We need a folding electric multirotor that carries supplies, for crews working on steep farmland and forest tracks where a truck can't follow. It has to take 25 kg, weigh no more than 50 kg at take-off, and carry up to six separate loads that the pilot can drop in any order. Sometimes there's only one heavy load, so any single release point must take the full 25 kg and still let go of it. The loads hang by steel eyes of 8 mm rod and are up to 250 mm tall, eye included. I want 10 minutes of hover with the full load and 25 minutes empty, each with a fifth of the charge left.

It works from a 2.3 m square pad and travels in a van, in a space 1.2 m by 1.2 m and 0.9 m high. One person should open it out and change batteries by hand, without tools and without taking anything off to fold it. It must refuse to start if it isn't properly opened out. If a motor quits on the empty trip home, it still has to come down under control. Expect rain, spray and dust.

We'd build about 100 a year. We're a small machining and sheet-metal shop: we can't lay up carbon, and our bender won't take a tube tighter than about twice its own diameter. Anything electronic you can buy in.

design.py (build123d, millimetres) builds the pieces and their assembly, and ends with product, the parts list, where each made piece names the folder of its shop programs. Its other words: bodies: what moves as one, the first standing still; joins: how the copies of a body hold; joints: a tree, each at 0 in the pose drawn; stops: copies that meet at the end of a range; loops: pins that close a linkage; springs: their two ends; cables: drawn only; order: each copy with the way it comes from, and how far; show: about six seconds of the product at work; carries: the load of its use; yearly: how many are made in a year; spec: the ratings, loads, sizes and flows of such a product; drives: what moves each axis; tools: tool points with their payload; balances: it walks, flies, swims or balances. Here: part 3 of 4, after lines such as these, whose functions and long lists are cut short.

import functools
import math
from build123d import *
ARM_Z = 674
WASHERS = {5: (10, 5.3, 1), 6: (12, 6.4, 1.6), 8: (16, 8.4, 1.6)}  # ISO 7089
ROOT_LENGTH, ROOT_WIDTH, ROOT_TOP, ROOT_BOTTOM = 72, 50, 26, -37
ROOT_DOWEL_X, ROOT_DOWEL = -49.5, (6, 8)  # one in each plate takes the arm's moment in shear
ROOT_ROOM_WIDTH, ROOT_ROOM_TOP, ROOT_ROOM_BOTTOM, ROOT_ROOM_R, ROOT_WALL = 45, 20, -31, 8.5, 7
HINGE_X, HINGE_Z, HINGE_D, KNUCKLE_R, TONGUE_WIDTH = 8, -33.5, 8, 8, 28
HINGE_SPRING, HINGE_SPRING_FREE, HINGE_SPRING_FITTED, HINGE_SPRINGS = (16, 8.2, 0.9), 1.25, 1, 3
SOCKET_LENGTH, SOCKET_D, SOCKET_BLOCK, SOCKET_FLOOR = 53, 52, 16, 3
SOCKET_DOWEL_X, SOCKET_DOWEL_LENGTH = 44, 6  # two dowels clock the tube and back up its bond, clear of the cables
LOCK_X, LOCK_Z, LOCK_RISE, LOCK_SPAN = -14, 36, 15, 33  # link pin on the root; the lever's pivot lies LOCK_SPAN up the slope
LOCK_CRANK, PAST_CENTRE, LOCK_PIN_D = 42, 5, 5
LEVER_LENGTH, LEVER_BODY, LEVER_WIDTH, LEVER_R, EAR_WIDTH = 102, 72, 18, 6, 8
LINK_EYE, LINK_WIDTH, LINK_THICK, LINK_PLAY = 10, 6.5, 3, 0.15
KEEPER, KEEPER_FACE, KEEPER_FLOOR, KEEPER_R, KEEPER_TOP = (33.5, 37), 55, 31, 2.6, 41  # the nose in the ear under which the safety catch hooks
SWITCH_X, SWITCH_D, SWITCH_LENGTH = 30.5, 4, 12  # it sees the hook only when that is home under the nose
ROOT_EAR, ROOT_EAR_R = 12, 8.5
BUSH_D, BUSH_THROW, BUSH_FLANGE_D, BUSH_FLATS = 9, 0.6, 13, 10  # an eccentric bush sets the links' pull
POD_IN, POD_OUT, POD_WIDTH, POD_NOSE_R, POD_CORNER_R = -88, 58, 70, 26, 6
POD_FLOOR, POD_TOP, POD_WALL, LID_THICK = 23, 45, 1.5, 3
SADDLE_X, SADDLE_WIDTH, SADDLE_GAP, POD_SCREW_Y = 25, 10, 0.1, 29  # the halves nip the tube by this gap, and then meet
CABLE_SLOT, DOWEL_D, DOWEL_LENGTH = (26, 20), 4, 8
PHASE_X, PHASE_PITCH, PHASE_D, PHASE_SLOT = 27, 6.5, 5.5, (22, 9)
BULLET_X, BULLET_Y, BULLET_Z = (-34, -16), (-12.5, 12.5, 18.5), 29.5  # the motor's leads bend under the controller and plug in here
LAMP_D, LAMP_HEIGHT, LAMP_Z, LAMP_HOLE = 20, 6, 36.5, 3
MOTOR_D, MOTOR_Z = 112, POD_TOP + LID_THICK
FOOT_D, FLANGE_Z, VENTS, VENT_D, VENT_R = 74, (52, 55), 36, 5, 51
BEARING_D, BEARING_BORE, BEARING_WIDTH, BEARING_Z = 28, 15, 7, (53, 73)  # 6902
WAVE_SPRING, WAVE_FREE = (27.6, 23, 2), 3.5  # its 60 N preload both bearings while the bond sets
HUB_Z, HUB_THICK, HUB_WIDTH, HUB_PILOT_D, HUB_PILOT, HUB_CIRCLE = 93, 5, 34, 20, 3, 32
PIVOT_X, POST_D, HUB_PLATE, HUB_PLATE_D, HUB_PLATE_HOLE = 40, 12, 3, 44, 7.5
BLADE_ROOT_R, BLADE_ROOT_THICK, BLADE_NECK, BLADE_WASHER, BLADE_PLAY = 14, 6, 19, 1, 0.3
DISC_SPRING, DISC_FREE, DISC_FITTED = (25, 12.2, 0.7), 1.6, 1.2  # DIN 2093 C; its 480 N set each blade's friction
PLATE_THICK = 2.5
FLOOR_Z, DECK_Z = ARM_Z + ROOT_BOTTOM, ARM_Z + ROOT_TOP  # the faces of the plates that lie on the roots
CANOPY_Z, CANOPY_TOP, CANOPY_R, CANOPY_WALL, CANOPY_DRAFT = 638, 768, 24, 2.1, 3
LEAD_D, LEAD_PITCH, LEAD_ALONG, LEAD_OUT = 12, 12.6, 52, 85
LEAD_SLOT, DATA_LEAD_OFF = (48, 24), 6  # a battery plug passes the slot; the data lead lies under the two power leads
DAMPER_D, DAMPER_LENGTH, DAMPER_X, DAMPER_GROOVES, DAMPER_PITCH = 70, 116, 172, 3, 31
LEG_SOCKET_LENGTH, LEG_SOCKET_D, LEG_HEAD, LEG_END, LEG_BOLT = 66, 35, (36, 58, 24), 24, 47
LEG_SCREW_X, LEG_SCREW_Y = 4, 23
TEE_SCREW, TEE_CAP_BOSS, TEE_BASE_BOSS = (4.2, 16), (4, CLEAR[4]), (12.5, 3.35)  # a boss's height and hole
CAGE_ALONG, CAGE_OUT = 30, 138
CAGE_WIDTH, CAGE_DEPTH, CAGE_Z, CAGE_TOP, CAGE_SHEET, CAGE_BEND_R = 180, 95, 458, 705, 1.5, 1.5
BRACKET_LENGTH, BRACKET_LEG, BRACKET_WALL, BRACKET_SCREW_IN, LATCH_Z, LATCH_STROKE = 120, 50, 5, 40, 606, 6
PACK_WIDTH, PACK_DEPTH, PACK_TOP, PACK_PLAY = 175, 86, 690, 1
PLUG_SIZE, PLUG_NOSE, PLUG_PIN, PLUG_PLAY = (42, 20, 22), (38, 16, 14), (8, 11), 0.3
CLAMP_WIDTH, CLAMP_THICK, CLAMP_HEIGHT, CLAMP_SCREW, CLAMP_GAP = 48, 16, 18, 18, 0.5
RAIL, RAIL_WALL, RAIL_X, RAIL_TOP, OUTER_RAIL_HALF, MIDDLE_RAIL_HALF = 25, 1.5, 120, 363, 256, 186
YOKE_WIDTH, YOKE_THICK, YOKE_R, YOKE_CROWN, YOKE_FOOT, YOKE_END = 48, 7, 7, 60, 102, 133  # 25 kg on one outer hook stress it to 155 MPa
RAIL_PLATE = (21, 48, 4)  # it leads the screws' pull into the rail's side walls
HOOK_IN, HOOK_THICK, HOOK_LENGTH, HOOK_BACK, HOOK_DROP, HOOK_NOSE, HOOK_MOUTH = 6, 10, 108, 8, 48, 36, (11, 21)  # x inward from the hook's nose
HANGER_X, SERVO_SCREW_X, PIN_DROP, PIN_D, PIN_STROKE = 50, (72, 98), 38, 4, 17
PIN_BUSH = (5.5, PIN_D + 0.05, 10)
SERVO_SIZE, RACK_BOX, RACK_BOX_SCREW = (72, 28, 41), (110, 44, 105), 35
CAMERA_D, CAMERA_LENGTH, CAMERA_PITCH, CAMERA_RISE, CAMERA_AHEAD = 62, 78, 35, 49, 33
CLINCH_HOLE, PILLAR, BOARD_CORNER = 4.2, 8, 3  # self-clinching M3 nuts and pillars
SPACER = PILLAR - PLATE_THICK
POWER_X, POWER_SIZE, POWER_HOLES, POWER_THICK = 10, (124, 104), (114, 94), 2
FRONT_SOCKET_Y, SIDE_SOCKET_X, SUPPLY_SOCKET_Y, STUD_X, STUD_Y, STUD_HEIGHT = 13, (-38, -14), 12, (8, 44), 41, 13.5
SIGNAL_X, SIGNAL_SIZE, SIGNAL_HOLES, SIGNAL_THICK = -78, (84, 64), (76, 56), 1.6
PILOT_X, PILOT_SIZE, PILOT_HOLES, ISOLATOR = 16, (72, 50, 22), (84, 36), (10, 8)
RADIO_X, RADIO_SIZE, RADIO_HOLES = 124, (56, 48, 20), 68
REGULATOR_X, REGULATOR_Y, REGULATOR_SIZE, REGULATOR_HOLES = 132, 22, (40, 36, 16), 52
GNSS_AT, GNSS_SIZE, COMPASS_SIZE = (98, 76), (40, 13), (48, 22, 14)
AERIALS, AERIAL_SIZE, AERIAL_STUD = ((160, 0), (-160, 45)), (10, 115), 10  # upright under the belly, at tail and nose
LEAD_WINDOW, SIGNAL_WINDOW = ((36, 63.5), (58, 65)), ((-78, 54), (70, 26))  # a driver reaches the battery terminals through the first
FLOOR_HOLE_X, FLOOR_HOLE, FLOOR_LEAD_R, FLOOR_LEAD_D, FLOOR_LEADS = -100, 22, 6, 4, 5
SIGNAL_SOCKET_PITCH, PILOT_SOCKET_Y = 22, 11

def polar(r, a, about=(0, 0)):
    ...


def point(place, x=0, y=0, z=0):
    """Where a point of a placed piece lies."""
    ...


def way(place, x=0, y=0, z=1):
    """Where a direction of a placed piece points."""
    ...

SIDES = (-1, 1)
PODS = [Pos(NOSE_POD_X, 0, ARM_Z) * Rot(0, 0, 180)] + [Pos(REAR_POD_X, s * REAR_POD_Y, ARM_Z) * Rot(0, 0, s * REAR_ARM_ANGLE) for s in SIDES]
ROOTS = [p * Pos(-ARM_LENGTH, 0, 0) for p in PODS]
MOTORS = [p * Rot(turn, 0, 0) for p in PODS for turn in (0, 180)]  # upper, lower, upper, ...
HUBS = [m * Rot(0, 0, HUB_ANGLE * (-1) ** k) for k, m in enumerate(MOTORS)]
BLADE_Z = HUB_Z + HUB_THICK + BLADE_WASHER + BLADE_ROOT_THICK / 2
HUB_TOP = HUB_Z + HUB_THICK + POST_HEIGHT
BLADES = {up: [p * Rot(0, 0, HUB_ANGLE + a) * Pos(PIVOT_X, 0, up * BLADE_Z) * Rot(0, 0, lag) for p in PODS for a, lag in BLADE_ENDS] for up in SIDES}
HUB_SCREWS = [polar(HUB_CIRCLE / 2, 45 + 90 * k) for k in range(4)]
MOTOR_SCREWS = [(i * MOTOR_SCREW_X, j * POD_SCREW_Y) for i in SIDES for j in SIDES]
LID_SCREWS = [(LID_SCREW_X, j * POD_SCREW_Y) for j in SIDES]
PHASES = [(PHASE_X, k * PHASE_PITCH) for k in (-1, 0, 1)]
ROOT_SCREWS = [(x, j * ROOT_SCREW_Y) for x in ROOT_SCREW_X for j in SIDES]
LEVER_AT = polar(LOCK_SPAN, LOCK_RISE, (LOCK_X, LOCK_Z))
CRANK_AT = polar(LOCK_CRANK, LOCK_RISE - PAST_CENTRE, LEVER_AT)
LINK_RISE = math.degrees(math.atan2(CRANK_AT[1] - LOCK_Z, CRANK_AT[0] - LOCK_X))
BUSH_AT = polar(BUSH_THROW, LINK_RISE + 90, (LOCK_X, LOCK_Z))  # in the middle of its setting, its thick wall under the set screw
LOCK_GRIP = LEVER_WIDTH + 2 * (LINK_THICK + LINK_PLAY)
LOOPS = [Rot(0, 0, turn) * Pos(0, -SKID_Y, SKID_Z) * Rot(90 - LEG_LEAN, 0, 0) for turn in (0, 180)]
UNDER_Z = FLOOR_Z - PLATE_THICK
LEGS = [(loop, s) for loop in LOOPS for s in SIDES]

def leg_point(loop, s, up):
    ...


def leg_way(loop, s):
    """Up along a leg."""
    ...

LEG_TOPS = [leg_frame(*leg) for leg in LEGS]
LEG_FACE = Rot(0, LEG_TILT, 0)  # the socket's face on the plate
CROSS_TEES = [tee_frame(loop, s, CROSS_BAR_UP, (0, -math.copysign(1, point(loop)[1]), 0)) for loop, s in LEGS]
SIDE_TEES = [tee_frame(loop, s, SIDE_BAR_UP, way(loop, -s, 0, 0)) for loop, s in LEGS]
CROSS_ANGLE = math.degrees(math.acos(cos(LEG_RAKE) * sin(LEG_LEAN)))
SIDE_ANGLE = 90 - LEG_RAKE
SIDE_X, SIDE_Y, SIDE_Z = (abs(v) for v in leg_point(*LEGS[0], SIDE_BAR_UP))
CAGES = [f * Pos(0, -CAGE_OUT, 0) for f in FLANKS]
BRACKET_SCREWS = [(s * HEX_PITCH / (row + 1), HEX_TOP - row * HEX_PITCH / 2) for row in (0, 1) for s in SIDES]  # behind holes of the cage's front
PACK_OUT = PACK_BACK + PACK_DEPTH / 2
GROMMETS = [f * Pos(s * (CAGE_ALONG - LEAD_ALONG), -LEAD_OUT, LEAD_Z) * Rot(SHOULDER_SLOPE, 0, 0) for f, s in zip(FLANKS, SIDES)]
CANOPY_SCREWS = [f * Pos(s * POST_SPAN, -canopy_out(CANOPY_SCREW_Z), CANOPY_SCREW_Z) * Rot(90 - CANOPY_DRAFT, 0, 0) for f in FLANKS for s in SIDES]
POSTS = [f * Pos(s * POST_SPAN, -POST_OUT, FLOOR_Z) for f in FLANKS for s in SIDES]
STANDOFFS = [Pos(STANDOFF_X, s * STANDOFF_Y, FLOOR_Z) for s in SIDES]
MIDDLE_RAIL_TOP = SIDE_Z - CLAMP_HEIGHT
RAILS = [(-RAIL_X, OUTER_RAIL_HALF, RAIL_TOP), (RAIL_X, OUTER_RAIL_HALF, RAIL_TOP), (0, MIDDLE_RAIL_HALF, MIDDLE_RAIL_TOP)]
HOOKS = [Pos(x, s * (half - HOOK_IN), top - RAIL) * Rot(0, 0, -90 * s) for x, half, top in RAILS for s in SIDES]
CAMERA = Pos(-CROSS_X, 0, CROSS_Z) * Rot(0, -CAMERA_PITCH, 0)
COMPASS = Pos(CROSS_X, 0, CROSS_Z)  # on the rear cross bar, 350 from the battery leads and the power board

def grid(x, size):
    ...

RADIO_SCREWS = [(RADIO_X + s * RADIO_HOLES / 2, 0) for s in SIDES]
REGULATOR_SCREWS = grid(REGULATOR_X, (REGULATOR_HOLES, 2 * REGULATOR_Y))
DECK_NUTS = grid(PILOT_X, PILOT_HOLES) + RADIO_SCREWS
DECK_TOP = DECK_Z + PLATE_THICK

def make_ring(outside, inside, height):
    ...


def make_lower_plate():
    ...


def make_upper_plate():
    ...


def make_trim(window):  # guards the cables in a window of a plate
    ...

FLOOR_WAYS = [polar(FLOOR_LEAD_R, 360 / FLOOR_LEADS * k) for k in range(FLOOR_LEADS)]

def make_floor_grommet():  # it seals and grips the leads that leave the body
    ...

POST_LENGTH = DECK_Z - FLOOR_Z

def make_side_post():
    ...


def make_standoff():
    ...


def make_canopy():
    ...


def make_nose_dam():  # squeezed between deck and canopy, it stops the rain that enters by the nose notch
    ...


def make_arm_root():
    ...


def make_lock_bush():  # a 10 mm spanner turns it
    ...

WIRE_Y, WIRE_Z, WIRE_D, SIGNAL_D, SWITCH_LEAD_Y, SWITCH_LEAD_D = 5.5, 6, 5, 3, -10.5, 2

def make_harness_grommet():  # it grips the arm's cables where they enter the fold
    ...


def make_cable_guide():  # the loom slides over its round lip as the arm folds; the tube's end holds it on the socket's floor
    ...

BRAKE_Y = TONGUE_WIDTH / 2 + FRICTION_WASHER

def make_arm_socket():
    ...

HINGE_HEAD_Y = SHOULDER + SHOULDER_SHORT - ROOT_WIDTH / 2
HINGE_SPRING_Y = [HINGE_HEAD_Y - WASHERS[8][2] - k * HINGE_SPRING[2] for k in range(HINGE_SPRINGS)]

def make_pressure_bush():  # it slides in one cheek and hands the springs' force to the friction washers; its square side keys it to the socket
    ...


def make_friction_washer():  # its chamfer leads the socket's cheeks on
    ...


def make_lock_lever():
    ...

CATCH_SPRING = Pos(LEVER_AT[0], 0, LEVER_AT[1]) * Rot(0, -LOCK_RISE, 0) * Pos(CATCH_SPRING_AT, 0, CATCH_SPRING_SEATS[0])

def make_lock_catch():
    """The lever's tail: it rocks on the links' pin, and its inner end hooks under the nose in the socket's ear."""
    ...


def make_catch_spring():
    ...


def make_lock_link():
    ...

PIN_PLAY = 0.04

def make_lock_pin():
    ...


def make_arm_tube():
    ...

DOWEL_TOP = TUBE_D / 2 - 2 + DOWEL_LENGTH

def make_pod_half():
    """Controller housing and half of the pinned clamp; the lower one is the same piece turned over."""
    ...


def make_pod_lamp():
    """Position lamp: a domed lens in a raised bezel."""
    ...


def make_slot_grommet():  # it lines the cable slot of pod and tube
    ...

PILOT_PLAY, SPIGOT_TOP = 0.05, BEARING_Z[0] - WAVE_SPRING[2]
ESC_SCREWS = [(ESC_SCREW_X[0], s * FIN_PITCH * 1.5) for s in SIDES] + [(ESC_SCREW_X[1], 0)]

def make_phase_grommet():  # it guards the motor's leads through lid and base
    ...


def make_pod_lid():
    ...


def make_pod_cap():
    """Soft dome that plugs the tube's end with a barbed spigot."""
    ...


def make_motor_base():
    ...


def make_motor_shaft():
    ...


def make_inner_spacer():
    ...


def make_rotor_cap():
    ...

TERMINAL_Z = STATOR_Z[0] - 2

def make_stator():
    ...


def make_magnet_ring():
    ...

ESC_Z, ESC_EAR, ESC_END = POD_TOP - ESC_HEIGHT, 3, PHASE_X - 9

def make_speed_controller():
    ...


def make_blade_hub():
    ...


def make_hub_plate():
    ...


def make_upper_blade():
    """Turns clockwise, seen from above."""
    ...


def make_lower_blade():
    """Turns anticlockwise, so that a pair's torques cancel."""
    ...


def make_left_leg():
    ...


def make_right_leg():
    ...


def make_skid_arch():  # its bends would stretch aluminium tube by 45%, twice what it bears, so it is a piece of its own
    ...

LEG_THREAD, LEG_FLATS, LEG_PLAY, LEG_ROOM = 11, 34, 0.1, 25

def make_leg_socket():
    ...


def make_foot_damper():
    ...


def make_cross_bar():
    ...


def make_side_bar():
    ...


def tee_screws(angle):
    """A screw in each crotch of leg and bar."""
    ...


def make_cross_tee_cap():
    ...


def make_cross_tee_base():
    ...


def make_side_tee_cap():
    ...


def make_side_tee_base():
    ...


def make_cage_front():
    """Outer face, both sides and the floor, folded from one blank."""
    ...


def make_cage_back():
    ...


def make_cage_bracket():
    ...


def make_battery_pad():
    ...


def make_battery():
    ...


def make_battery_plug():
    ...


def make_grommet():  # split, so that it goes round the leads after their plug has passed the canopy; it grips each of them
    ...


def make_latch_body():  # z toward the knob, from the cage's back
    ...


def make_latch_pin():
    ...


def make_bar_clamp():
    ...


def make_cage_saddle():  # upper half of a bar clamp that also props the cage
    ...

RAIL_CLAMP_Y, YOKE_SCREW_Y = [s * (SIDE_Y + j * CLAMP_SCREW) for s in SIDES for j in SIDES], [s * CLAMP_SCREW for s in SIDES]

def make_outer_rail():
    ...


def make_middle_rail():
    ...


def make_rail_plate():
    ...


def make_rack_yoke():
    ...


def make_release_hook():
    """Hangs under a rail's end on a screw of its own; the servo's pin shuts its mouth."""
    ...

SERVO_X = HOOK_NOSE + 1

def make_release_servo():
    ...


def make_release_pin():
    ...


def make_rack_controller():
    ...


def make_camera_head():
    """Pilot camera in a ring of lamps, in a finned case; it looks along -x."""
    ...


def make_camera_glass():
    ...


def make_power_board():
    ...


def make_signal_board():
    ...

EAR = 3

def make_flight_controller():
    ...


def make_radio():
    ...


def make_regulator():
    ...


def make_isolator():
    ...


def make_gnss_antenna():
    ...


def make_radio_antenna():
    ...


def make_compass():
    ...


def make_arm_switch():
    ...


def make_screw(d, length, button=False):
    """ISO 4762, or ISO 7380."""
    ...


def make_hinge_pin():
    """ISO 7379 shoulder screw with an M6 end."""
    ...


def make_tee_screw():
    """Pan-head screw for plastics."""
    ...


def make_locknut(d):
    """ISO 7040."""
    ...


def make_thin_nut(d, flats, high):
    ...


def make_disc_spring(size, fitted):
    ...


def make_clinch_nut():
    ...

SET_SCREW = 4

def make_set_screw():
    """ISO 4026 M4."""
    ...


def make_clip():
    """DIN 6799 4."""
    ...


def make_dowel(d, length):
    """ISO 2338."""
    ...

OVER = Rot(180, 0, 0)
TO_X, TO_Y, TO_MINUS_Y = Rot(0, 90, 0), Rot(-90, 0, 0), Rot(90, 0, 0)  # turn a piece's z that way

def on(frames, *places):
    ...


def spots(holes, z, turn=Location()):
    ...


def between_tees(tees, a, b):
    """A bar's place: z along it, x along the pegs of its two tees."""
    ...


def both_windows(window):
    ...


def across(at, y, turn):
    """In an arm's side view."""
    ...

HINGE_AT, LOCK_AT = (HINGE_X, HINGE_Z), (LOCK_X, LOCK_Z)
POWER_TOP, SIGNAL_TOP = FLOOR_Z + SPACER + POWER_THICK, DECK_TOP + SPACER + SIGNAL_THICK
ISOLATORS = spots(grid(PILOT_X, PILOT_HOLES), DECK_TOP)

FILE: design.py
BAR_CLAMPS = [Pos(0, s * SIDE_Y, SIDE_Z) * Rot(0, 0, 90) for s in SIDES]
TEE_SCREWS = on(CROSS_TEES, *spots(tee_screws(CROSS_ANGLE), 0)) + on(SIDE_TEES, *spots(tee_screws(SIDE_ANGLE), 0))
YOKE_PLATES = [Pos(x, 0, top - RAIL - RAIL_PLATE[2]) for x, _, top in RAILS]
ALL_BLADES = [BLADES[up][2 * k + j] for k in range(3) for up in (1, -1) for j in (0, 1)]  # in the order of the motors
LATCHES = on(CAGES, Pos(0, 0, LATCH_Z) * TO_Y)
LEG_SEATS = on(LEG_TOPS, Pos(0, LEG_FLATS / 2, -LEG_BOLT) * TO_Y, Pos(0, -LEG_FLATS / 2, -LEG_BOLT) * TO_MINUS_Y)
BEARINGS = on(MOTORS, *[Pos(0, 0, z) for z in BEARING_Z])
CROSS_BAR_ENDS, SIDE_BAR_ENDS = ((0, 3), (1, 2)), ((0, 1), (2, 3))

PLACES = {
    "Lower plate": [Pos(0, 0, UNDER_Z)],
    "Upper plate": [Pos(0, 0, DECK_Z)],
    "Board pillar": spots(grid(POWER_X, POWER_HOLES), UNDER_Z) + spots(grid(SIGNAL_X, SIGNAL_HOLES), DECK_Z),
    "Clinch nut": spots(REGULATOR_SCREWS, UNDER_Z, OVER) + spots(DECK_NUTS, DECK_Z, OVER),
    "Floor grommet": [Pos(FLOOR_HOLE_X, 0, UNDER_Z)],
    "Lead trim": both_windows(LEAD_WINDOW),
    "Signal trim": both_windows(SIGNAL_WINDOW),
    "Side post": POSTS,
    "Standoff": STANDOFFS,
    "Canopy": [Location()],
    "Grommet": GROMMETS,
    "Nose dam": [Location()],
    "Arm root": ROOTS,
    "Root dowel": on(ROOTS, Pos(ROOT_DOWEL_X, 0, ROOT_BOTTOM - PLATE_THICK), Pos(ROOT_DOWEL_X, 0, ROOT_TOP + PLATE_THICK) * OVER),
    "Lock bush": on(ROOTS, across(BUSH_AT, ROOT_EAR / 2, Rot(0, 90 - LINK_RISE, 0) * TO_Y)),
    "Bush screw": on(ROOTS, across(BUSH_AT, 0, Pos(0, 0, (BUSH_D - PIN_PLAY) / 2 + SET_SCREW))),
    "Harness grommet": on(ROOTS, Pos(-ROOT_WALL, 0, 0) * TO_X),
    "Arm switch": on(ROOTS, Pos(SWITCH_X, 0, KEEPER_FLOOR)),
    "Arm socket": ROOTS,
    "Cable guide": on(ROOTS, TO_X),
    "Pressure bush": on(ROOTS, across(HINGE_AT, BRAKE_Y, TO_Y)),
    "Hinge pin": on(ROOTS, across(HINGE_AT, HINGE_HEAD_Y, TO_Y)),
    "Head washer": on(ROOTS, across(HINGE_AT, HINGE_HEAD_Y, TO_MINUS_Y)),
    "Hinge spring": on(ROOTS, *[across(HINGE_AT, y, TO_MINUS_Y) for y in HINGE_SPRING_Y]),
    "Friction washer": on(ROOTS, across(HINGE_AT, TONGUE_WIDTH / 2, TO_Y), across(HINGE_AT, -TONGUE_WIDTH / 2, TO_MINUS_Y)),
    "Hinge washer": on(ROOTS, across(HINGE_AT, -ROOT_WIDTH / 2, TO_MINUS_Y)),
    "Hinge nut": on(ROOTS, across(HINGE_AT, -ROOT_WIDTH / 2 - WASHERS[6][2], TO_MINUS_Y)),
    "Lock lever": on(ROOTS, across(LEVER_AT, 0, Rot(0, -LOCK_RISE, 0))),
    "Lock catch": ROOTS,
    "Catch spring": on(ROOTS, CATCH_SPRING),
    "Lever dowel": on(ROOTS, across(LEVER_AT, -LEVER_WIDTH / 2, TO_Y)),
    "Lock link": on(ROOTS, *[across(LOCK_AT, y, Rot(0, -LINK_RISE, 0) * TO_MINUS_Y) for y in (LOCK_GRIP / 2, LINK_THICK - LOCK_GRIP / 2)]),
    "Lock pin": on(ROOTS, *[across(at, LOCK_GRIP / 2, TO_Y) for at in (LOCK_AT, CRANK_AT)]),
    "Lock clip": on(ROOTS, *[across(at, -LOCK_GRIP / 2 - 0.02, Rot(0, 90, 0) * TO_MINUS_Y) for at in (LOCK_AT, CRANK_AT)]),
    "Arm tube": PODS,
    "Socket dowel": on(ROOTS, across((SOCKET_DOWEL_X, 0), ROOT_WIDTH / 2, TO_MINUS_Y), across((SOCKET_DOWEL_X, 0), -ROOT_WIDTH / 2, TO_Y)),
    "Pod half": MOTORS,
    "Pod dowel": on(MOTORS, Pos(-SADDLE_X, 0, DOWEL_TOP - DOWEL_LENGTH)),
    "Slot grommet": MOTORS,
    "Pod screw": on(MOTORS, *spots([(s * SADDLE_X, POD_SCREW_Y) for s in SIDES], POD_FLOOR + POD_WALL)),
    "Pod lid": MOTORS,
    "Phase grommet": MOTORS,
    "Lid screw": on(MOTORS, *spots(LID_SCREWS, MOTOR_Z)),
    "Speed controller": MOTORS,
    "Controller screw": on(MOTORS, *spots(ESC_SCREWS, POD_TOP - ESC_EAR, OVER)),
    "Pod cap": on(PODS, Pos(POD_OUT, 0, 0) * TO_X),
    "Pod lamp": on(PODS, Pos(POD_OUT, 0, LAMP_Z) * TO_X),
    "Motor base": MOTORS,
    "Motor screw": on(MOTORS, *spots(MOTOR_SCREWS, FLANGE_Z[1])),
    "Stator": MOTORS,
    "Bearing outer ring": BEARINGS,
    "Bearing inner ring": BEARINGS,
    "Wave spring": on(MOTORS, Pos(0, 0, SPIGOT_TOP)),
    "Inner spacer": on(MOTORS, Pos(0, 0, BEARING_Z[0] + BEARING_WIDTH)),
    "Motor shaft": HUBS,
    "Magnet ring": HUBS,
    "Rotor cap": HUBS,
    "Shaft screw": on(HUBS, Pos(0, 0, HUB_Z + HUB_PILOT)),
    "Blade hub": HUBS,
    "Hub screw": on(HUBS, *spots(HUB_SCREWS, HUB_Z + HUB_THICK)),
    "Hub plate": on(HUBS, Pos(0, 0, HUB_TOP)),
    "Pivot screw": on(HUBS, *[Pos(-s * PIVOT_X, 0, HUB_TOP + HUB_PLATE) for s in SIDES]),
    "Blade washer": on(HUBS, *[Pos(-s * PIVOT_X, 0, z) for z in (HUB_Z + HUB_THICK, BLADE_Z + BLADE_ROOT_THICK / 2) for s in SIDES]),
    "Disc spring": on(HUBS, *[Pos(-s * PIVOT_X, 0, HUB_TOP - DISC_FITTED) for s in SIDES]),
    "Upper blade": BLADES[1],
    "Lower blade": BLADES[-1],
    "Root screw": [p for z, turn in ((ROOT_BOTTOM - PLATE_THICK, OVER), (ROOT_TOP + PLATE_THICK, Location())) for p in on(ROOTS, *spots(ROOT_SCREWS, z, turn))],
    "Post screw": on(STANDOFFS, Pos(0, 0, -PLATE_THICK) * OVER) + on(STANDOFFS + POSTS, Pos(0, 0, POST_LENGTH + PLATE_THICK)),
    "Long post screw": on(POSTS, Pos(0, 0, -PLATE_THICK - BRACKET_WALL) * OVER),
    "Canopy screw": CANOPY_SCREWS,
    "Left leg": LOOPS,
    "Right leg": LOOPS,
    "Skid arch": LOOPS,
    "Foot damper": on(LOOPS, *[Pos(s * DAMPER_X, 0, 0) * TO_X for s in SIDES]),
    "Leg socket": LEG_TOPS,
    "Leg washer": LEG_SEATS,
    "Leg bolt": on(LEG_SEATS[::2], Pos(0, 0, WASHERS[5][2])),
    "Leg nut": on(LEG_SEATS[1::2], Pos(0, 0, WASHERS[5][2])),
    "Leg screw": on(LEG_TOPS, *[LEG_FACE * Pos(LEG_SCREW_X, s * LEG_SCREW_Y, PLATE_THICK) for s in SIDES]),
    "Cross bar": [between_tees(CROSS_TEES, *ends) for ends in CROSS_BAR_ENDS],
    "Side bar": [between_tees(SIDE_TEES, *ends) for ends in SIDE_BAR_ENDS],
    "Cross tee cap": CROSS_TEES,
    "Cross tee base": on(CROSS_TEES, OVER),
    "Side tee cap": SIDE_TEES,
    "Side tee base": on(SIDE_TEES, OVER),
    "Tee screw": on(TEE_SCREWS, Pos(0, 0, TEE_CAP_BOSS[0])),
    "Cage front": CAGES,
    "Cage back": CAGES,
    "Cage bracket": CAGES,
    "Bracket screw": on(CAGES, Pos(0, BRACKET_SCREW_IN, FLOOR_Z)),
    "Cage screw": on(CAGES, *[across(at, -CAGE_SHEET, TO_MINUS_Y) for at in BRACKET_SCREWS]),
    "Saddle screw": [Pos(0, s * SIDE_Y, CAGE_Z + CAGE_SHEET) for s in SIDES],
    "Battery pad": on(CAGES, Pos(0, 0, CAGE_Z + CAGE_SHEET)),
    "Battery": CAGES,
    "Battery plug": on(CAGES, Pos(0, -PACK_OUT, PACK_TOP)),
    "Latch body": LATCHES,
    "Latch pin": LATCHES,
    "Latch nut": on(LATCHES, Pos(0, 0, BRACKET_WALL)),
    "Cage saddle": BAR_CLAMPS,
    "Bar clamp": on(BAR_CLAMPS, OVER) + on([CAMERA, COMPASS], Location(), OVER),
    "Middle rail": [Pos(0, 0, MIDDLE_RAIL_TOP)],
    "Outer rail": [Pos(s * RAIL_X, 0, RAIL_TOP) for s in SIDES],
    "Rail plate": YOKE_PLATES + spots([(0, s * SIDE_Y) for s in SIDES], MIDDLE_RAIL_TOP - RAIL_WALL - RAIL_PLATE[2]),
    "Rail screw": spots([(0, y) for y in RAIL_CLAMP_Y], MIDDLE_RAIL_TOP - RAIL_WALL - RAIL_PLATE[2], OVER),
    "Rack yoke": [Pos(0, 0, MIDDLE_RAIL_TOP)],

    "Yoke bolt": on(YOKE_PLATES, *spots([(0, y) for y in YOKE_SCREW_Y], 0, OVER)),
    "Rack controller": [Pos(0, 0, MIDDLE_RAIL_TOP + YOKE_THICK)],
    "Case screw": spots([(s * RACK_BOX_SCREW, 0) for s in SIDES], MIDDLE_RAIL_TOP, OVER),
    "Release hook": HOOKS,
    "Hook bush": on(HOOKS, Pos(HOOK_MOUTH[1], 0, -PIN_DROP) * TO_X),
    "Hook screw": on(HOOKS, Pos(HANGER_X, 0, RAIL_WALL)),
    "Release servo": HOOKS,
    "Release pin": on(HOOKS, Pos(0, 0, -PIN_DROP) * TO_X),
    "Servo screw": on(HOOKS, *[Pos(x, 0, RAIL_WALL) for x in SERVO_SCREW_X]),
    "Camera head": [CAMERA],
    "Camera glass": [CAMERA * Pos(-CAMERA_AHEAD, 0, CAMERA_RISE) * TO_X],
    "Camera screw": [CAMERA * Pos(s * CLAMP_SCREW, 0, -CLAMP_HEIGHT) * OVER for s in SIDES],
    "Compass": [COMPASS * Pos(0, 0, CLAMP_HEIGHT)],
    "Compass screw": [COMPASS * Pos(s * CLAMP_SCREW, 0, -CLAMP_HEIGHT) * OVER for s in SIDES],
    "Power board": [Pos(POWER_X, 0, FLOOR_Z + SPACER)],
    "Signal board": [Pos(SIGNAL_X, 0, DECK_TOP + SPACER)],
    "Board screw": spots(grid(POWER_X, POWER_HOLES), POWER_TOP) + spots(grid(SIGNAL_X, SIGNAL_HOLES), SIGNAL_TOP),
    "Isolator": ISOLATORS,
    "Flight controller": [Pos(PILOT_X, 0, DECK_TOP + ISOLATOR[1])],
    "Radio": [Pos(RADIO_X, 0, DECK_TOP)],
    "Regulator": [Pos(REGULATOR_X, s * REGULATOR_Y, FLOOR_Z) for s in SIDES],
    "Module screw": spots(REGULATOR_SCREWS, FLOOR_Z + EAR) + spots(RADIO_SCREWS, DECK_TOP + EAR),
    "Isolator screw": on(ISOLATORS, Pos(0, 0, ISOLATOR[1] + EAR)),
    "GNSS antenna": [Pos(GNSS_AT[0], s * GNSS_AT[1], DECK_TOP) for s in SIDES],
    "Radio antenna": spots(AERIALS, UNDER_Z),
    "Antenna nut": spots(AERIALS, FLOOR_Z),
}


def copies(piece, shape):
    return [place * shape for place in PLACES[piece]]


def names(piece, k=0, of=1):
    """The names of a piece's copies, or of the k-th of so many equal shares of them."""
    count = len(PLACES[piece]) // of
    return [f"{piece}-{n + 1}" for n in range(k * count, (k + 1) * count)]


def share(k, of, *pieces):
    return [name for piece in pieces for name in names(piece, k, of)]


def place_of(name):
    piece, _, number = name.rpartition("-")
    return PLACES[piece][int(number) - 1]


ARMS = ("nose", "left", "right")
ROTORS = [f"{arm} {level}" for arm in ARMS for level in ("upper", "lower")]
PACKS = ("left", "right")
LEG_NAMES = [f"{hand} leg-{k + 1}" for k in (0, 1) for hand in ("Left", "Right")]
BLADE_NAMES = [f"{level} blade-{2 * k + j + 1}" for k in range(3) for level in ("Upper", "Lower") for j in (0, 1)]


# ================================================================ order of assembly
UP, DOWN = (0, 0, 1), (0, 0, -1)


def put(copies, toward, travel):
    return {"put": [copies] if isinstance(copies, str) else list(copies), "from": list(toward), "travel": travel}


def along_own(copies, travel, axis=UP):
    """Each copy comes along an axis of its own; those that come the same way share a step."""
    ways = {}
    for name in copies:
        ways.setdefault(tuple(round(v, 5) + 0.0 for v in way(place_of(name), *axis)), []).append(name)
    return [put(some, toward, travel) for toward, some in ways.items()]


def group(name, steps, toward, travel):
    return [{"group": name, "steps": steps}, put("@" + name, toward, travel)]


def first(name):
    return {"put": [name]}


def along_path(copies, frame, *moves):
    return {"put": list(copies), "path": [[round(b - a, 3) for a, b in zip(point(frame), point(frame, *move))] for move in moves]}


def motor_steps(k):
    """Motor, lid and controller are joined and plugged together on the bench, and then go on one half of a pod."""
    up, down = way(MOTORS[k]), way(MOTORS[k], *DOWN)
    one = lambda piece: names(piece, k, 6)[0]
    rings = list(zip(names("Bearing outer ring", k, 6), names("Bearing inner ring", k, 6)))
    spindle = [first(one("Motor shaft")), put(rings[0], up, 45), put(one("Inner spacer"), up, 40), put(rings[1], up, 25)]
    motor = [first(one("Motor base")), put(one("Stator"), up, 30), *group(f"{ROTORS[k]} spindle", spindle, down, 50)]
    lid = [first(one("Pod lid")), put(one("Phase grommet"), up, 15), put(one("Wave spring"), up, 15), *group(f"{ROTORS[k]} motor", motor, up, 20),
           put(one("Speed controller"), down, 20), *along_own(names("Controller screw", k, 6), 12)]
    bell = [first(one("Rotor cap")), put(one("Magnet ring"), down, 15)]
    return [*group(f"{ROTORS[k]} lid", lid, up, 30), *along_own(names("Lid screw", k, 6), 20), *along_own(names("Motor screw", k, 6), 50),
            *group(f"{ROTORS[k]} bell", bell, up, 45), *along_own(names("Shaft screw", k, 6), 25)]


def arm_steps(k):
    root, one = ROOTS[k], lambda piece: names(piece, k, 3)[0]
    out, left, right, under = way(root, 1, 0, 0), way(root, 0, 1, 0), way(root, 0, -1, 0), way(PLACES["Catch spring"][k], *DOWN)
    washers, links, pins, clips = (names(piece, k, 3) for piece in ("Friction washer", "Lock link", "Lock pin", "Lock clip"))
    arm = [first(one("Arm socket")), along_path([one("Pressure bush")], root, (0, -12, 0), (0, 0, -30)), put(one("Cable guide"), out, 60), put(one("Arm tube"), out, 60),
           *along_own(names("Socket dowel", k, 3), 10, DOWN), put(one("Arm switch"), UP, 35)]
    for m in (2 * k, 2 * k + 1):
        arm += group(f"{ROTORS[m]} housing", [first(f"Pod half-{m + 1}"), *along_own([f"Pod dowel-{m + 1}", f"Slot grommet-{m + 1}"], 35)], way(MOTORS[m]), 30)
    lever = [first(one("Lock lever")), put(one("Catch spring"), under, 20), put(one("Lock catch"), under, 20), put(links[0], left, 15), put(links[1], right, 15),
             put(pins[1], left, 35), put(clips[1], UP, 15)]
    arm += [*along_own(names("Pod screw", k, 3), 65), put(one("Pod cap"), out, 20), put(one("Pod lamp"), out, 10), *motor_steps(2 * k), *motor_steps(2 * k + 1),
            {"group": f"{ARMS[k]} lock", "steps": lever}, along_path([f"@{ARMS[k]} lock"], root, (-2.2, 0, 3.3), (0, 0, 35)), put(one("Lever dowel"), left, 25)]
    pin = [first(one("Hinge pin")), *[put(name, right, 70) for name in share(k, 3, "Head washer", "Hinge spring")]]
    return [put(washers[0], left, 20), put(washers[1], right, 20), *group(f"{ARMS[k]} arm", arm, out, 40), *group(f"{ARMS[k]} hinge pin", pin, left, 75),
            put(one("Hinge washer"), right, 15), put(one("Hinge nut"), right, 15), put(pins[0], left, 35), put(clips[0], UP, 15)]


def propeller_steps(k):
    """A propeller is built and balanced on the bench."""
    up, washers = way(MOTORS[k]), names("Blade washer", k, 6)
    propeller = [first(f"Blade hub-{k + 1}"), put(washers[:2], up, 15), put(BLADE_NAMES[2 * k:2 * k + 2], up, 20), put(washers[2:], up, 10), put(names("Disc spring", k, 6), up, 10),
                 put(names("Hub plate", k, 6), up, 10), put(names("Pivot screw", k, 6), up, 25)]
    return [*group(f"{ROTORS[k]} propeller", propeller, up, 15), put(names("Hub screw", k, 6), up, 30)]


def gear_steps():
    steps = []
    for k, side in enumerate(PACKS):
        loop = [first(f"Skid arch-{k + 1}")]
        for n, s in enumerate(SIDES, 2 * k):
            leg = [first(LEG_NAMES[n]), put(f"Foot damper-{n + 1}", way(LOOPS[k], -s, 0, 0), DAMPER_LENGTH)]
            loop += group(f"leg {n + 1}", leg, way(LOOPS[k], s, 0, 0), DAMPER_LENGTH)
        loop += [*along_own(names("Leg socket", k, 2), 50), *along_own(names("Leg washer", k, 2), 10), *along_own(names("Leg bolt", k, 2), 55), *along_own(names("Leg nut", k, 2), 15)]
        steps += [*group(f"{side} skid", loop, DOWN, 30), put(names("Leg screw", k, 2), UP, 20)]
    for kind, ends, first_screw in (("Side", SIDE_BAR_ENDS, len(LEGS)), ("Cross", CROSS_BAR_ENDS, 0)):
        for bar, tees in zip(names(f"{kind} bar"), ends):  # each bar is laid on the pegs of its lower shells, covered and screwed before the next
            shells = [f"{kind} tee {half}-{n + 1}" for n in tees for half in ("cap", "base")]
            lower, upper = ([name for name in shells if s * way(place_of(name))[2] > 0] for s in SIDES)
            steps += [*along_own(lower, 25), put(bar, way(place_of(upper[0])), 60), *along_own(upper, 25),
                      *along_own([name for n in tees for name in names("Tee screw", first_screw + n, 2 * len(LEGS))], 25)]
    return steps


def release_steps(rail):
    servos = zip(names("Release servo", rail, 3), names("Release pin", rail, 3))
    screws = lambda piece: [{"put": names(piece, 2 * rail + n, 6), "path": [[0, 0, 100], [0, 250 * s, 0]]} for n, s in enumerate(SIDES)]
    hooks = [step for hook, bush in zip(names("Release hook", rail, 3), names("Hook bush", rail, 3)) for step in group(hook.lower(), [first(hook), *along_own([bush], 20)], DOWN, 20)]
    return [*hooks, *screws("Hook screw"), *[put(unit, way(place_of(unit[0]), 1, 0, 0), 45) for unit in servos], *screws("Servo screw")]


def rack_steps():
    plates, clamps = names("Rail plate"), names("Bar clamp")
    rack = [first("Rack yoke-1"), put("Rack controller-1", UP, 20), put(names("Case screw"), DOWN, 20), put(names("Outer rail") + names("Middle rail"), DOWN, 80), put(plates[:3], DOWN, 20),
            put(names("Yoke bolt"), DOWN, 40), *[put(plate, (0, s, 0), 60) for plate, s in zip(plates[3:], SIDES)], put(clamps[:2], UP, 15), *release_steps(0), *release_steps(1)]
    steps = [put(names("Cage saddle"), UP, 25), *group("rack", rack, DOWN, 200), put(names("Rail screw"), DOWN, 65), *release_steps(2)]
    camera = [first("Camera head-1"), put("Camera glass-1", way(CAMERA, -1, 0, 0), 10)]
    return [*steps, *along_own(clamps[2:4], 20), *group("camera", camera, way(CAMERA), 20), *along_own(names("Camera screw"), 55),
            *along_own(clamps[4:], 20), put("Compass-1", UP, 20), put(names("Compass screw"), DOWN, 55)]


def cage_steps(k):
    cage, out = CAGES[k], way(CAGES[k], 0, -1, 0)
    welded = [first(f"Cage front-{k + 1}"), put(f"Cage back-{k + 1}", way(cage, 0, 1, 0), 20)]
    return [*group(f"{PACKS[k]} cage", welded, out, 40), put(names("Cage screw", k, 2), out, 15), put(f"Saddle screw-{k + 1}", UP, 20), put(f"Battery pad-{k + 1}", UP, 255)]


def root_steps(k):
    root, one = ROOTS[k], lambda piece: names(piece, k, 3)[0]
    steps = [first(one("Arm root")), *along_own(names("Root dowel", k, 3), 12, DOWN), put(one("Lock bush"), way(root, 0, 1, 0), 25), put(one("Bush screw"), UP, 10),
             put(one("Harness grommet"), way(root, -1, 0, 0), 75)]
    return group(f"{ARMS[k]} root", steps, UP, 20)


def latch_steps(k):
    plunger = [{"put": [f"Latch body-{k + 1}", f"Latch pin-{k + 1}"]}, *along_own([f"Latch nut-{k + 1}"], 25, DOWN)]
    return group(f"{PACKS[k]} plunger", plunger, way(LATCHES[k]), 20)


def assembly_order():
    floor = [first("Lower plate-1"), put(names("Board pillar", 0, 2) + names("Clinch nut")[:4], DOWN, 12), put("Floor grommet-1", UP, 10)]
    frame = [*floor, *[s for k in range(3) for s in root_steps(k)], put(names("Root screw", 0, 2), DOWN, 20), put(names("Standoff") + names("Side post"), UP, 20),
             put(names("Post screw")[:2], DOWN, 20), put(names("Cage bracket"), DOWN, 20), put(names("Bracket screw"), UP, 15), put(names("Long post screw"), DOWN, 25)]
    lower_deck = [put("Power board-1", UP, 70), put(names("Board screw", 0, 2), UP, 15), put(names("Regulator"), UP, 70), put(names("Module screw")[:4], UP, 12)]
    aerials = [put(names("Radio antenna"), DOWN, 15), put(names("Antenna nut"), UP, 15)]
    deck = [first("Upper plate-1"), put(names("Board pillar", 1, 2) + names("Clinch nut")[4:], DOWN, 12), put(names("Lead trim") + names("Signal trim"), UP, 10)]
    upper_deck = [*group("deck", deck, UP, 30), put(names("Root screw", 1, 2) + names("Post screw")[2:], UP, 20), put(names("Isolator"), UP, 12),
                  put(["Signal board-1", "Flight controller-1", "Radio-1", *names("GNSS antenna"), "Nose dam-1"], UP, 30),
                  put(names("Board screw", 1, 2) + names("Module screw")[4:] + names("Isolator screw"), UP, 15)]
    canopy = [put("Canopy-1", UP, 140), *along_own(names("Canopy screw"), 20), *along_own(names("Grommet"), 12)]
    packs = [put(names("Battery"), UP, 250), *latch_steps(0), *latch_steps(1), put(names("Battery plug"), UP, 25)]
    return [*frame, *gear_steps(), *lower_deck, *rack_steps(), *aerials, *upper_deck, *[s for k in range(3) for s in arm_steps(k)], *canopy, *cage_steps(0), *cage_steps(1),
            *[s for k in range(6) for s in propeller_steps(k)], *packs]


# ================================================================ cables
def stop(body, at, toward, frame=Location()):
    return [body, [round(v, 2) for v in point(frame, *at)], [round(v, 4) for v in way(frame, *toward)]]


def cable(d, colour, *stops):
    return {"d": d, "finish": f"{colour} plastic", "through": list(stops)}


X, Y = (1, 0, 0), (0, 1, 0)
SOCKET_Z, POLE, PILOT_Z = POWER_TOP + 5, 5.45, DECK_TOP + ISOLATOR[1] + 5
COIL_X, COIL_R, COIL_PITCH, COILS = 90, 9.5, 80, 4


def signal_socket(n, side, shift=0):
    """From the n-th socket on an edge of the signal board, down through the deck."""
    x, edge = SIGNAL_X + n * SIGNAL_SOCKET_PITCH + shift, SIGNAL_SIZE[1] / 2
    return [stop("frame", (x, side * edge, SIGNAL_TOP + 2.5), (0, side, 0)), stop("frame", (x, side * (edge + 6), SIGNAL_TOP + 2.5), (0, side, 0)),
            stop("frame", (x, side * (edge + 22), SIGNAL_TOP - 13.5), DOWN)]


def down_the_arm(k, y, up):
    """Through root, fold and tube to a speed controller. The bundle lies coiled in the tube, and pays out as the arm folds.
    A braided sleeve from the root's grommet to the coil stiffens it, so that it slides back in; the sleeve is not drawn"""
    arm, root, pod, z = f"{ARMS[k]} arm", ROOTS[k], PODS[k], up * WIRE_Z
    coil = [stop(arm, (COIL_X + n * COIL_PITCH / 3, *polar(COIL_R, 120 * n, (y, z))), (COIL_PITCH / math.tau, *polar(COIL_R, 120 * n + 90)), root) for n in range(3 * COILS + 1)]
    return [stop("frame", (-ROOT_LENGTH + 14, y, z), X, root), *[stop("frame", (x, y, z), X, root) for x in (-ROOT_WALL - 6, 0)], stop(arm, (SOCKET_BLOCK, y, z), X, root), stop(arm, (SOCKET_LENGTH, y, z), X, root), *coil,
            stop(arm, (-32, y, z), X, pod), stop(arm, (-21, y, z), X, pod), stop(arm, (0, y, z + up * 21), (0, 0, up), pod), stop(arm, (0, y, up * ESC_Z), (0, 0, up), pod)]


def to_the_switch(k):
    """Through root and fold, and round a loop in the tube that rolls as the arm folds."""
    arm, root, y = f"{ARMS[k]} arm", ROOTS[k], SWITCH_LEAD_Y
    return [*[stop("frame", (x, y, 0), X, root) for x in (-ROOT_LENGTH + 14, -ROOT_WALL - 6, 0)], stop(arm, (SOCKET_BLOCK, y, 0), X, root), stop(arm, (SOCKET_LENGTH + 12, y - 3, -5), X, root),
            stop(arm, (SOCKET_LENGTH + 21, y - 3, 4), UP, root), stop(arm, (SOCKET_LENGTH + 8, y, 12), (-1, 0, 0), root), stop(arm, (SWITCH_X + 8, 0, 11), (-1, 0, 0), root),
            stop(arm, (SWITCH_X, 0, KEEPER_FLOOR - SWITCH_LENGTH), UP, root)]


def arm_cables(k):
    side, cables = (0, -1, 1)[k], []
    for up in SIDES:
        for pole, colour in ((-1, "red"), (1, "black")):
            if side:
                start = stop("frame", (POWER_X + SIDE_SOCKET_X[up < 0] + side * pole * POLE, side * POWER_SIZE[1] / 2, SOCKET_Z), (0, side, 0))
            else:
                start = stop("frame", (POWER_X - POWER_SIZE[0] / 2, up * FRONT_SOCKET_Y + pole * POLE, SOCKET_Z), (-1, 0, 0))
            cables.append(cable(WIRE_D, colour, start, *down_the_arm(k, pole * WIRE_Y, up)))
    for n, ends in enumerate((down_the_arm(k, 0, 1), down_the_arm(k, 0, -1), to_the_switch(k))):
        shift = 3.5 * (n - 1)
        if side:
            start = signal_socket(1, side, shift) + [stop("frame", (-28, side * (76 - shift), ARM_Z + 2), (1, side * 0.4, 0)), stop("frame", (45, side * (92 - shift), ARM_Z + 4), (1, side * 0.15, 0))]
        else:
            start = signal_socket(-1, 1, shift) + [stop("frame", (-104 + shift, 30, ARM_Z - 2), (-0.3, -1, 0))]
        cables.append(cable(SIGNAL_D if n < 2 else SWITCH_LEAD_D, "grey", *start, *ends))
    arm, back = f"{ARMS[k]} arm", (-1, 0, 0)
    for motor in MOTORS[2 * k:2 * k + 2]:
        for (x, y), socket_y, colour in zip(PHASES, BULLET_Y, ("red", "yellow", "blue")):
            cables.append(cable(PHASE_D, colour, *[stop(arm, (x, y, z), DOWN, motor) for z in (TERMINAL_Z, POD_TOP)],
                                *[stop(arm, (along, socket_y, BULLET_Z), back, motor) for along in (x - 3 * PHASE_D - 2, BULLET_X[1])]))
    cables.append(cable(2, "black", *[stop(arm, (x, 0, LAMP_Z), back, PODS[k]) for x in (POD_OUT, POD_OUT - 5)], *[stop(arm, (x, -18, ESC_Z + 7), back, PODS[k]) for x in (PHASE_X + 5, ESC_END)]))
    return cables


def battery_cables(k):
    side = SIDES[k]
    crown = CAGES[k] * Pos(-side * (LEAD_ALONG - CAGE_ALONG) / 2, 0, 0)
    arch = lambda x, off: [stop(f"{PACKS[k]} plug", (x, off - PACK_OUT, PACK_TOP + PLUG_SIZE[2]), UP, CAGES[k]), stop("frame", (x, 2, CANOPY_TOP + 11 - off), (-side * 0.3, 1, 0), crown),
                           *[stop("frame", (x, -off, z), DOWN, GROMMETS[k]) for z in (3, -6)]]
    cables = [cable(LEAD_D, "white", *arch(pole * LEAD_PITCH / 2, 0), stop("frame", (POWER_X + STUD_X[side * pole < 0], side * STUD_Y, POWER_TOP + STUD_HEIGHT), (0, -side * 0.6, -1))) for pole in SIDES]
    return [*cables, cable(SIGNAL_D, "white", *arch(0, DATA_LEAD_OFF), stop("frame", (-8, side * 70, PILOT_Z + 6), (0, -side, -0.2)), stop("frame", (-8, side * PILOT_SIZE[1] / 2, PILOT_Z), (0, -side, 0)))]


def through_floor(n):
    x, y = FLOOR_WAYS[n]
    return [stop("frame", (FLOOR_HOLE_X + x, y, z), DOWN) for z in (FLOOR_Z + 8, UNDER_Z - 4)]


def down_the_leg(n, off):
    """The ties that hold a lead to the leg are not drawn"""
    return [stop("frame", tuple(leg_point(*LEGS[n], up) + Vector(off)), tuple(-leg_way(*LEGS[n]))) for up in (570, 450)]


def from_regulator(side, shift=0):
    """Forward, over the power board."""
    back = (-1, 0, 0)
    return [stop("frame", (REGULATOR_X - REGULATOR_SIZE[0] / 2, side * (REGULATOR_Y + 10), SOCKET_Z - 2 + shift), back), stop("frame", (40, side * 10, ARM_Z + 4 + shift), back)]


def rack_cables():
    top, face, cables = MIDDLE_RAIL_TOP + YOKE_THICK, RACK_BOX[1] / 2, []
    for hook, (x, side) in zip(HOOKS, [(x, s) for x, _, _ in RAILS for s in SIDES]):
        end = stop("frame", (SERVO_X + SERVO_SIZE[0] + 10, 0, -HOOK_BACK - SERVO_SIZE[2] + 9), (-1, 0, 0), hook)
        if x:
            via = [stop("frame", (x * 0.35, side * face, top + 14), (0, side, 0)), stop("frame", (x * 0.55, side * 48, top - 20), (x / 200, 0, -1)), stop("frame", (x * 0.8, side * 60, RAIL_TOP - 30), (x / 300, side * 0.3, -1))]
        else:
            via = [stop("frame", (20, side * face, top + 14), (0, side, 0)), stop("frame", (20, side * 40, top - 6), DOWN), stop("frame", (20, side * 40, top - 35), DOWN)]
        cables.append(cable(3, "black", *via, end))
    for lead, n, y in ((from_regulator(1, -4.5), 0, 4), (signal_socket(0, -1), 4, -4)):  # the rack's supply, and its bus
        cables.append(cable(FLOOR_LEAD_D, "black", *lead, *through_floor(n), stop("frame", (-40, y, top + RACK_BOX[2]), DOWN)))
    for lead, n, s in ((from_regulator(1), 1, 1), (signal_socket(0, 1), 2, -1)):  # lamp supply and video
        cables.append(cable(FLOOR_LEAD_D, "black", *lead, *through_floor(n), *down_the_leg(3, (10 + 2.5 * s, -25 + 2.5 * s, 0)),
                            *[stop("frame", (8 + 5 * s, CAMERA_D / 2 + y, CAMERA_RISE), (0, -1, 0), CAMERA) for y in (12, -4)]))
    (window_x, window_y), _ = SIGNAL_WINDOW
    cables.append(cable(FLOOR_LEAD_D, "black", stop("frame", (-15, -PILOT_SIZE[1] / 2, PILOT_Z + 6), (0, -1, 0)), stop("frame", (window_x + 28, -window_y - 6, DECK_TOP), (-0.3, 0, -1)),
                        *through_floor(3), stop("frame", (0, 20, UNDER_Z - 22), X), *down_the_leg(2, (-10, -22, 0)), stop("frame", (0, COMPASS_SIZE[1] / 2, CLAMP_HEIGHT + 6), (0, -1, 0), COMPASS)))
    return cables


def deck_cables():
    back, (_, window_y) = (-1, 0, 0), LEAD_WINDOW[0]
    pilot_tail, radio_nose, regulator_nose = PILOT_X + PILOT_SIZE[0] / 2, RADIO_X - RADIO_SIZE[0] / 2, REGULATOR_X - REGULATOR_SIZE[0] / 2
    cables = [cable(2.5, colour, stop("frame", (POWER_X + POWER_SIZE[0] / 2, side * SUPPLY_SOCKET_Y + s * 2.5, SOCKET_Z - 2), X), stop("frame", (regulator_nose, side * 10 + s * 2.5, SOCKET_Z - 2), X))
              for side in SIDES for s, colour in zip(SIDES, ("red", "black"))]
    cables += [cable(4, "red", *signal_socket(-1, -1), stop("frame", (-80, -30, ARM_Z + 4), (1, 0.8, 0)), *[[body, at, [-v for v in toward]] for body, at, toward in from_regulator(-1)[::-1]]),
               cable(4, "red", *from_regulator(1, 4.5), stop("frame", (16, window_y - 4, DECK_TOP), UP), stop("frame", (8, PILOT_SIZE[1] / 2, PILOT_Z + 2), (0, -1, 0)))]  # the controller's second feed
    signal_tail, pilot_nose = SIGNAL_X + SIGNAL_SIZE[0] / 2, PILOT_X - PILOT_SIZE[0] / 2
    for y, d, colour in ((-4, 2, "red"), (-1.5, 2, "black"), (2.5, 3, "grey")):  # both poles, and the signals
        cables += [cable(d, colour, stop("frame", (signal_tail, y - PILOT_SOCKET_Y, SIGNAL_TOP + 2.5), X), stop("frame", (pilot_nose, y - PILOT_SOCKET_Y + 3, PILOT_Z - 1.5), X)),
                   cable(d, colour, stop("frame", (pilot_tail, y, PILOT_Z), X), stop("frame", (radio_nose, y, PILOT_Z - 1), X))]
    cables.append(cable(3, "grey", stop("frame", (signal_tail, PILOT_SOCKET_Y, SIGNAL_TOP + 2.5), X), stop("frame", (pilot_nose, PILOT_SOCKET_Y - 3, PILOT_Z - 1.5), X)))  # the motors' lines
    for s, (x, y) in zip(SIDES, AERIALS):
        toward = math.copysign(1, x)
        cables += [cable(2.5, "black", stop("frame", (GNSS_AT[0] - GNSS_SIZE[0] / 2, s * GNSS_AT[1], DECK_TOP + 6), back), stop("frame", (70, s * 56, PILOT_Z), (0, -s, 0)),
                         stop("frame", (70, s * 24, PILOT_Z + 3), (0, -s, 0)), stop("frame", (pilot_tail, s * 10, PILOT_Z + 3), back)),
                   cable(2.5, "black", stop("frame", (radio_nose, s * 18, DECK_TOP + 7), back), stop("frame", (70, s * 38, DECK_TOP + 7), (-1, s, 0)), stop("frame", (58, s * 48, DECK_Z - 3), DOWN),
                         stop("frame", (58 + 24 * toward, s * 46, DECK_Z - 14), (toward, 0, 0)), stop("frame", (x - 30 * toward, y + 8 * s, ARM_Z + 4), (toward, 0, -0.3)),
                         stop("frame", (x, y, UNDER_Z + AERIAL_STUD), DOWN))]
    return cables


# Every screw that has no locknut, but those in plastic, is set with medium threadlocker; that is not listed as a join
SCREWS = {  # stainless; the yoke bolts are steel 12.9, with zinc flake
    "Pod screw": ("ISO4762", 4, 35), "Lid screw": ("ISO7380", 4, 12), "Controller screw": ("ISO7380", 3, 6),
    "Motor screw": ("ISO4762", 4, 20), "Shaft screw": ("ISO4762", 6, 16), "Hub screw": ("ISO4762", 4, 12), "Pivot screw": ("ISO7380", 6, 16),
    "Root screw": ("ISO7380", 5, 8), "Post screw": ("ISO7380", 4, 12), "Long post screw": ("ISO7380", 4, 16), "Canopy screw": ("ISO7380", 4, 10),
    "Leg bolt": ("ISO4762", 5, 45), "Leg screw": ("ISO7380", 5, 12), "Bracket screw": ("ISO7380", 5, 8), "Cage screw": ("ISO7380", 4, 6),
    "Saddle screw": ("ISO7380", 5, 10), "Rail screw": ("ISO4762", 4, 35), "Yoke bolt": ("ISO4762", 4, 35), "Compass screw": ("ISO4762", 4, 45),
    "Case screw": ("ISO4762", 4, 14), "Hook screw": ("ISO4762", 4, 8), "Servo screw": ("ISO4762", 4, 20), "Camera screw": ("ISO4762", 4, 45),
    "Board screw": ("ISO7380", 3, 6), "Module screw": ("ISO7380", 3, 8), "Isolator screw": ("ISO7380", 3, 6)}


def screws(piece):
    standard, d, length = SCREWS[piece]
    return copies(piece, make_screw(d, length, button=standard == "ISO7380"))


if __name__ == "__main__":
    assembly = Compound(children=[
        *copies("Lower plate", make_lower_plate()),  # Lower plate
        *copies("Upper plate", make_upper_plate()),  # Upper plate
        *copies("Board pillar", make_ring(CLINCH_HOLE, 3, PILLAR)),  # Board pillar
        *copies("Clinch nut", make_clinch_nut()),  # Clinch nut
        *copies("Floor grommet", make_floor_grommet()),  # Floor grommet
        *copies("Lead trim", make_trim(LEAD_WINDOW)),  # Lead trim
        *copies("Signal trim", make_trim(SIGNAL_WINDOW)),  # Signal trim
        *copies("Side post", make_side_post()),  # Side post
        *copies("Standoff", make_standoff()),  # Standoff
        *copies("Canopy", make_canopy()),  # Canopy
        *copies("Grommet", make_grommet()),  # Grommet
        *copies("Nose dam", make_nose_dam()),  # Nose dam
        *copies("Arm root", make_arm_root()),  # Arm root
        *copies("Root dowel", make_dowel(*ROOT_DOWEL)),  # Root dowel
        *copies("Lock bush", make_lock_bush()),  # Lock bush
        *copies("Bush screw", make_set_screw()),  # Bush screw
        *copies("Harness grommet", make_harness_grommet()),  # Harness grommet
        *copies("Arm switch", make_arm_switch()),  # Arm switch
        *copies("Arm socket", make_arm_socket()),  # Arm socket
        *copies("Cable guide", make_cable_guide()),  # Cable guide
        *copies("Pressure bush", make_pressure_bush()),  # Pressure bush
        *copies("Hinge pin", make_hinge_pin()),  # Hinge pin
        *copies("Head washer", make_ring(*WASHERS[8])),  # Head washer
        *copies("Hinge spring", make_disc_spring(HINGE_SPRING, HINGE_SPRING_FITTED)),  # Hinge spring
        *copies("Friction washer", make_friction_washer()),  # Friction washer
        *copies("Hinge washer", make_ring(*WASHERS[6])),  # Hinge washer
        *copies("Hinge nut", make_locknut(6)),  # Hinge nut
        *copies("Lock lever", make_lock_lever()),  # Lock lever
        *copies("Lock catch", make_lock_catch()),  # Lock catch
        *copies("Catch spring", make_catch_spring()),  # Catch spring
        *copies("Lever dowel", make_dowel(LOCK_PIN_D, LEVER_WIDTH)),  # Lever dowel
        *copies("Lock link", make_lock_link()),  # Lock link
        *copies("Lock pin", make_lock_pin()),  # Lock pin
        *copies("Lock clip", make_clip()),  # Lock clip
        *copies("Arm tube", make_arm_tube()),  # Arm tube
        *copies("Socket dowel", make_dowel(DOWEL_D, SOCKET_DOWEL_LENGTH)),  # Socket dowel
        *copies("Pod half", make_pod_half()),  # Pod half
        *copies("Pod dowel", make_dowel(DOWEL_D, DOWEL_LENGTH)),  # Pod dowel
        *copies("Slot grommet", make_slot_grommet()),  # Slot grommet
        *screws("Pod screw"),  # Pod screw
        *copies("Pod lid", make_pod_lid()),  # Pod lid
        *copies("Phase grommet", make_phase_grommet()),  # Phase grommet
        *screws("Lid screw"),  # Lid screw
        *copies("Speed controller", make_speed_controller()),  # Speed controller
        *screws("Controller screw"),  # Controller screw
        *copies("Pod cap", make_pod_cap()),  # Pod cap
        *copies("Pod lamp", make_pod_lamp()),  # Pod lamp
        *copies("Motor base", make_motor_base()),  # Motor base
        *screws("Motor screw"),  # Motor screw
        *copies("Stator", make_stator()),  # Stator
        *copies("Bearing outer ring", make_ring(BEARING_D, 19.7, BEARING_WIDTH)),  # Bearing outer ring
        *copies("Bearing inner ring", make_ring(19.2, BEARING_BORE, BEARING_WIDTH)),  # Bearing inner ring
        *copies("Wave spring", make_ring(*WAVE_SPRING)),  # Wave spring
        *copies("Inner spacer", make_inner_spacer()),  # Inner spacer
        *copies("Motor shaft", make_motor_shaft()),  # Motor shaft
        *copies("Magnet ring", make_magnet_ring()),  # Magnet ring
        *copies("Rotor cap", make_rotor_cap()),  # Rotor cap
        *screws("Shaft screw"),  # Shaft screw
        *copies("Blade hub", make_blade_hub()),  # Blade hub
        *screws("Hub screw"),  # Hub screw
        *copies("Hub plate", make_hub_plate()),  # Hub plate
        *screws("Pivot screw"),  # Pivot screw
        *copies("Blade washer", make_ring(2 * BLADE_ROOT_R - 2, POST_D + 0.2, BLADE_WASHER)),  # Blade washer
        *copies("Disc spring", make_disc_spring(DISC_SPRING, DISC_FITTED)),  # Disc spring
        *copies("Upper blade", make_upper_blade()),  # Upper blade
        *copies("Lower blade", make_lower_blade()),  # Lower blade
        *screws("Root screw"),  # Root screw
        *screws("Post screw"),  # Post screw
        *screws("Long post screw"),  # Long post screw
        *screws("Canopy screw"),  # Canopy screw
        *copies("Left leg", make_left_leg()),  # Left leg
        *copies("Right leg", make_right_leg()),  # Right leg
        *copies("Skid arch", make_skid_arch()),  # Skid arch
        *copies("Foot damper", make_foot_damper()),  # Foot damper
        *copies("Leg socket", make_leg_socket()),  # Leg socket
        *copies("Leg washer", make_ring(*WASHERS[5])),  # Leg washer
        *screws("Leg bolt"),  # Leg bolt
        *copies("Leg nut", make_locknut(5)),  # Leg nut
        *screws("Leg screw"),  # Leg screw
        *copies("Cross bar", make_cross_bar()),  # Cross bar
        *copies("Side bar", make_side_bar()),  # Side bar
        *copies("Cross tee cap", make_cross_tee_cap()),  # Cross tee cap
        *copies("Cross tee base", make_cross_tee_base()),  # Cross tee base
        *copies("Side tee cap", make_side_tee_cap()),  # Side tee cap
        *copies("Side tee base", make_side_tee_base()),  # Side tee base
        *copies("Tee screw", make_tee_screw()),  # Tee screw
        *copies("Cage front", make_cage_front()),  # Cage front
        *copies("Cage back", make_cage_back()),  # Cage back
        *copies("Cage bracket", make_cage_bracket()),  # Cage bracket
        *screws("Bracket screw"),  # Bracket screw
        *screws("Cage screw"),  # Cage screw
        *screws("Saddle screw"),  # Saddle screw
        *copies("Battery pad", make_battery_pad()),  # Battery pad
        *copies("Battery", make_battery()),  # Battery
        *copies("Battery plug", make_battery_plug()),  # Battery plug
        *copies("Latch body", make_latch_body()),  # Latch body
        *copies("Latch pin", make_latch_pin()),  # Latch pin
        *copies("Latch nut", make_thin_nut(10, 16, 5)),  # Latch nut
        *copies("Cage saddle", make_cage_saddle()),  # Cage saddle
        *copies("Bar clamp", make_bar_clamp()),  # Bar clamp
        *copies("Middle rail", make_middle_rail()),  # Middle rail
        *copies("Outer rail", make_outer_rail()),  # Outer rail
        *copies("Rail plate", make_rail_plate()),  # Rail plate
        *screws("Rail screw"),  # Rail screw
        *copies("Rack yoke", make_rack_yoke()),  # Rack yoke
        *screws("Yoke bolt"),  # Yoke bolt
        *copies("Rack controller", make_rack_controller()),  # Rack controller
        *screws("Case screw"),  # Case screw
        *copies("Release hook", make_release_hook()),  # Release hook
        *copies("Hook bush", make_ring(*PIN_BUSH)),  # Hook bush
        *screws("Hook screw"),  # Hook screw
        *copies("Release servo", make_release_servo()),  # Release servo
        *copies("Release pin", make_release_pin()),  # Release pin
        *screws("Servo screw"),  # Servo screw
        *copies("Camera head", make_camera_head()),  # Camera head
        *copies("Camera glass", make_camera_glass()),  # Camera glass
        *screws("Camera screw"),  # Camera screw
        *copies("Compass", make_compass()),  # Compass
        *screws("Compass screw"),  # Compass screw
        *copies("Power board", make_power_board()),  # Power board
        *copies("Signal board", make_signal_board()),  # Signal board
        *screws("Board screw"),  # Board screw
        *copies("Isolator", make_isolator()),  # Isolator
        *copies("Flight controller", make_flight_controller()),  # Flight controller
        *copies("Radio", make_radio()),  # Radio
        *copies("Regulator", make_regulator()),  # Regulator
        *screws("Module screw"),  # Module screw
        *screws("Isolator screw"),  # Isolator screw
        *copies("GNSS antenna", make_gnss_antenna()),  # GNSS antenna
        *copies("Radio antenna", make_radio_antenna()),  # Radio antenna

        *copies("Antenna nut", make_thin_nut(6, 10, 3)),  # Antenna nut
    ])

BLACK, BLACK_PLASTIC, GREY = "#1e1e20 anodised aluminium", "#1e1e20 plastic", "#343436 paint"
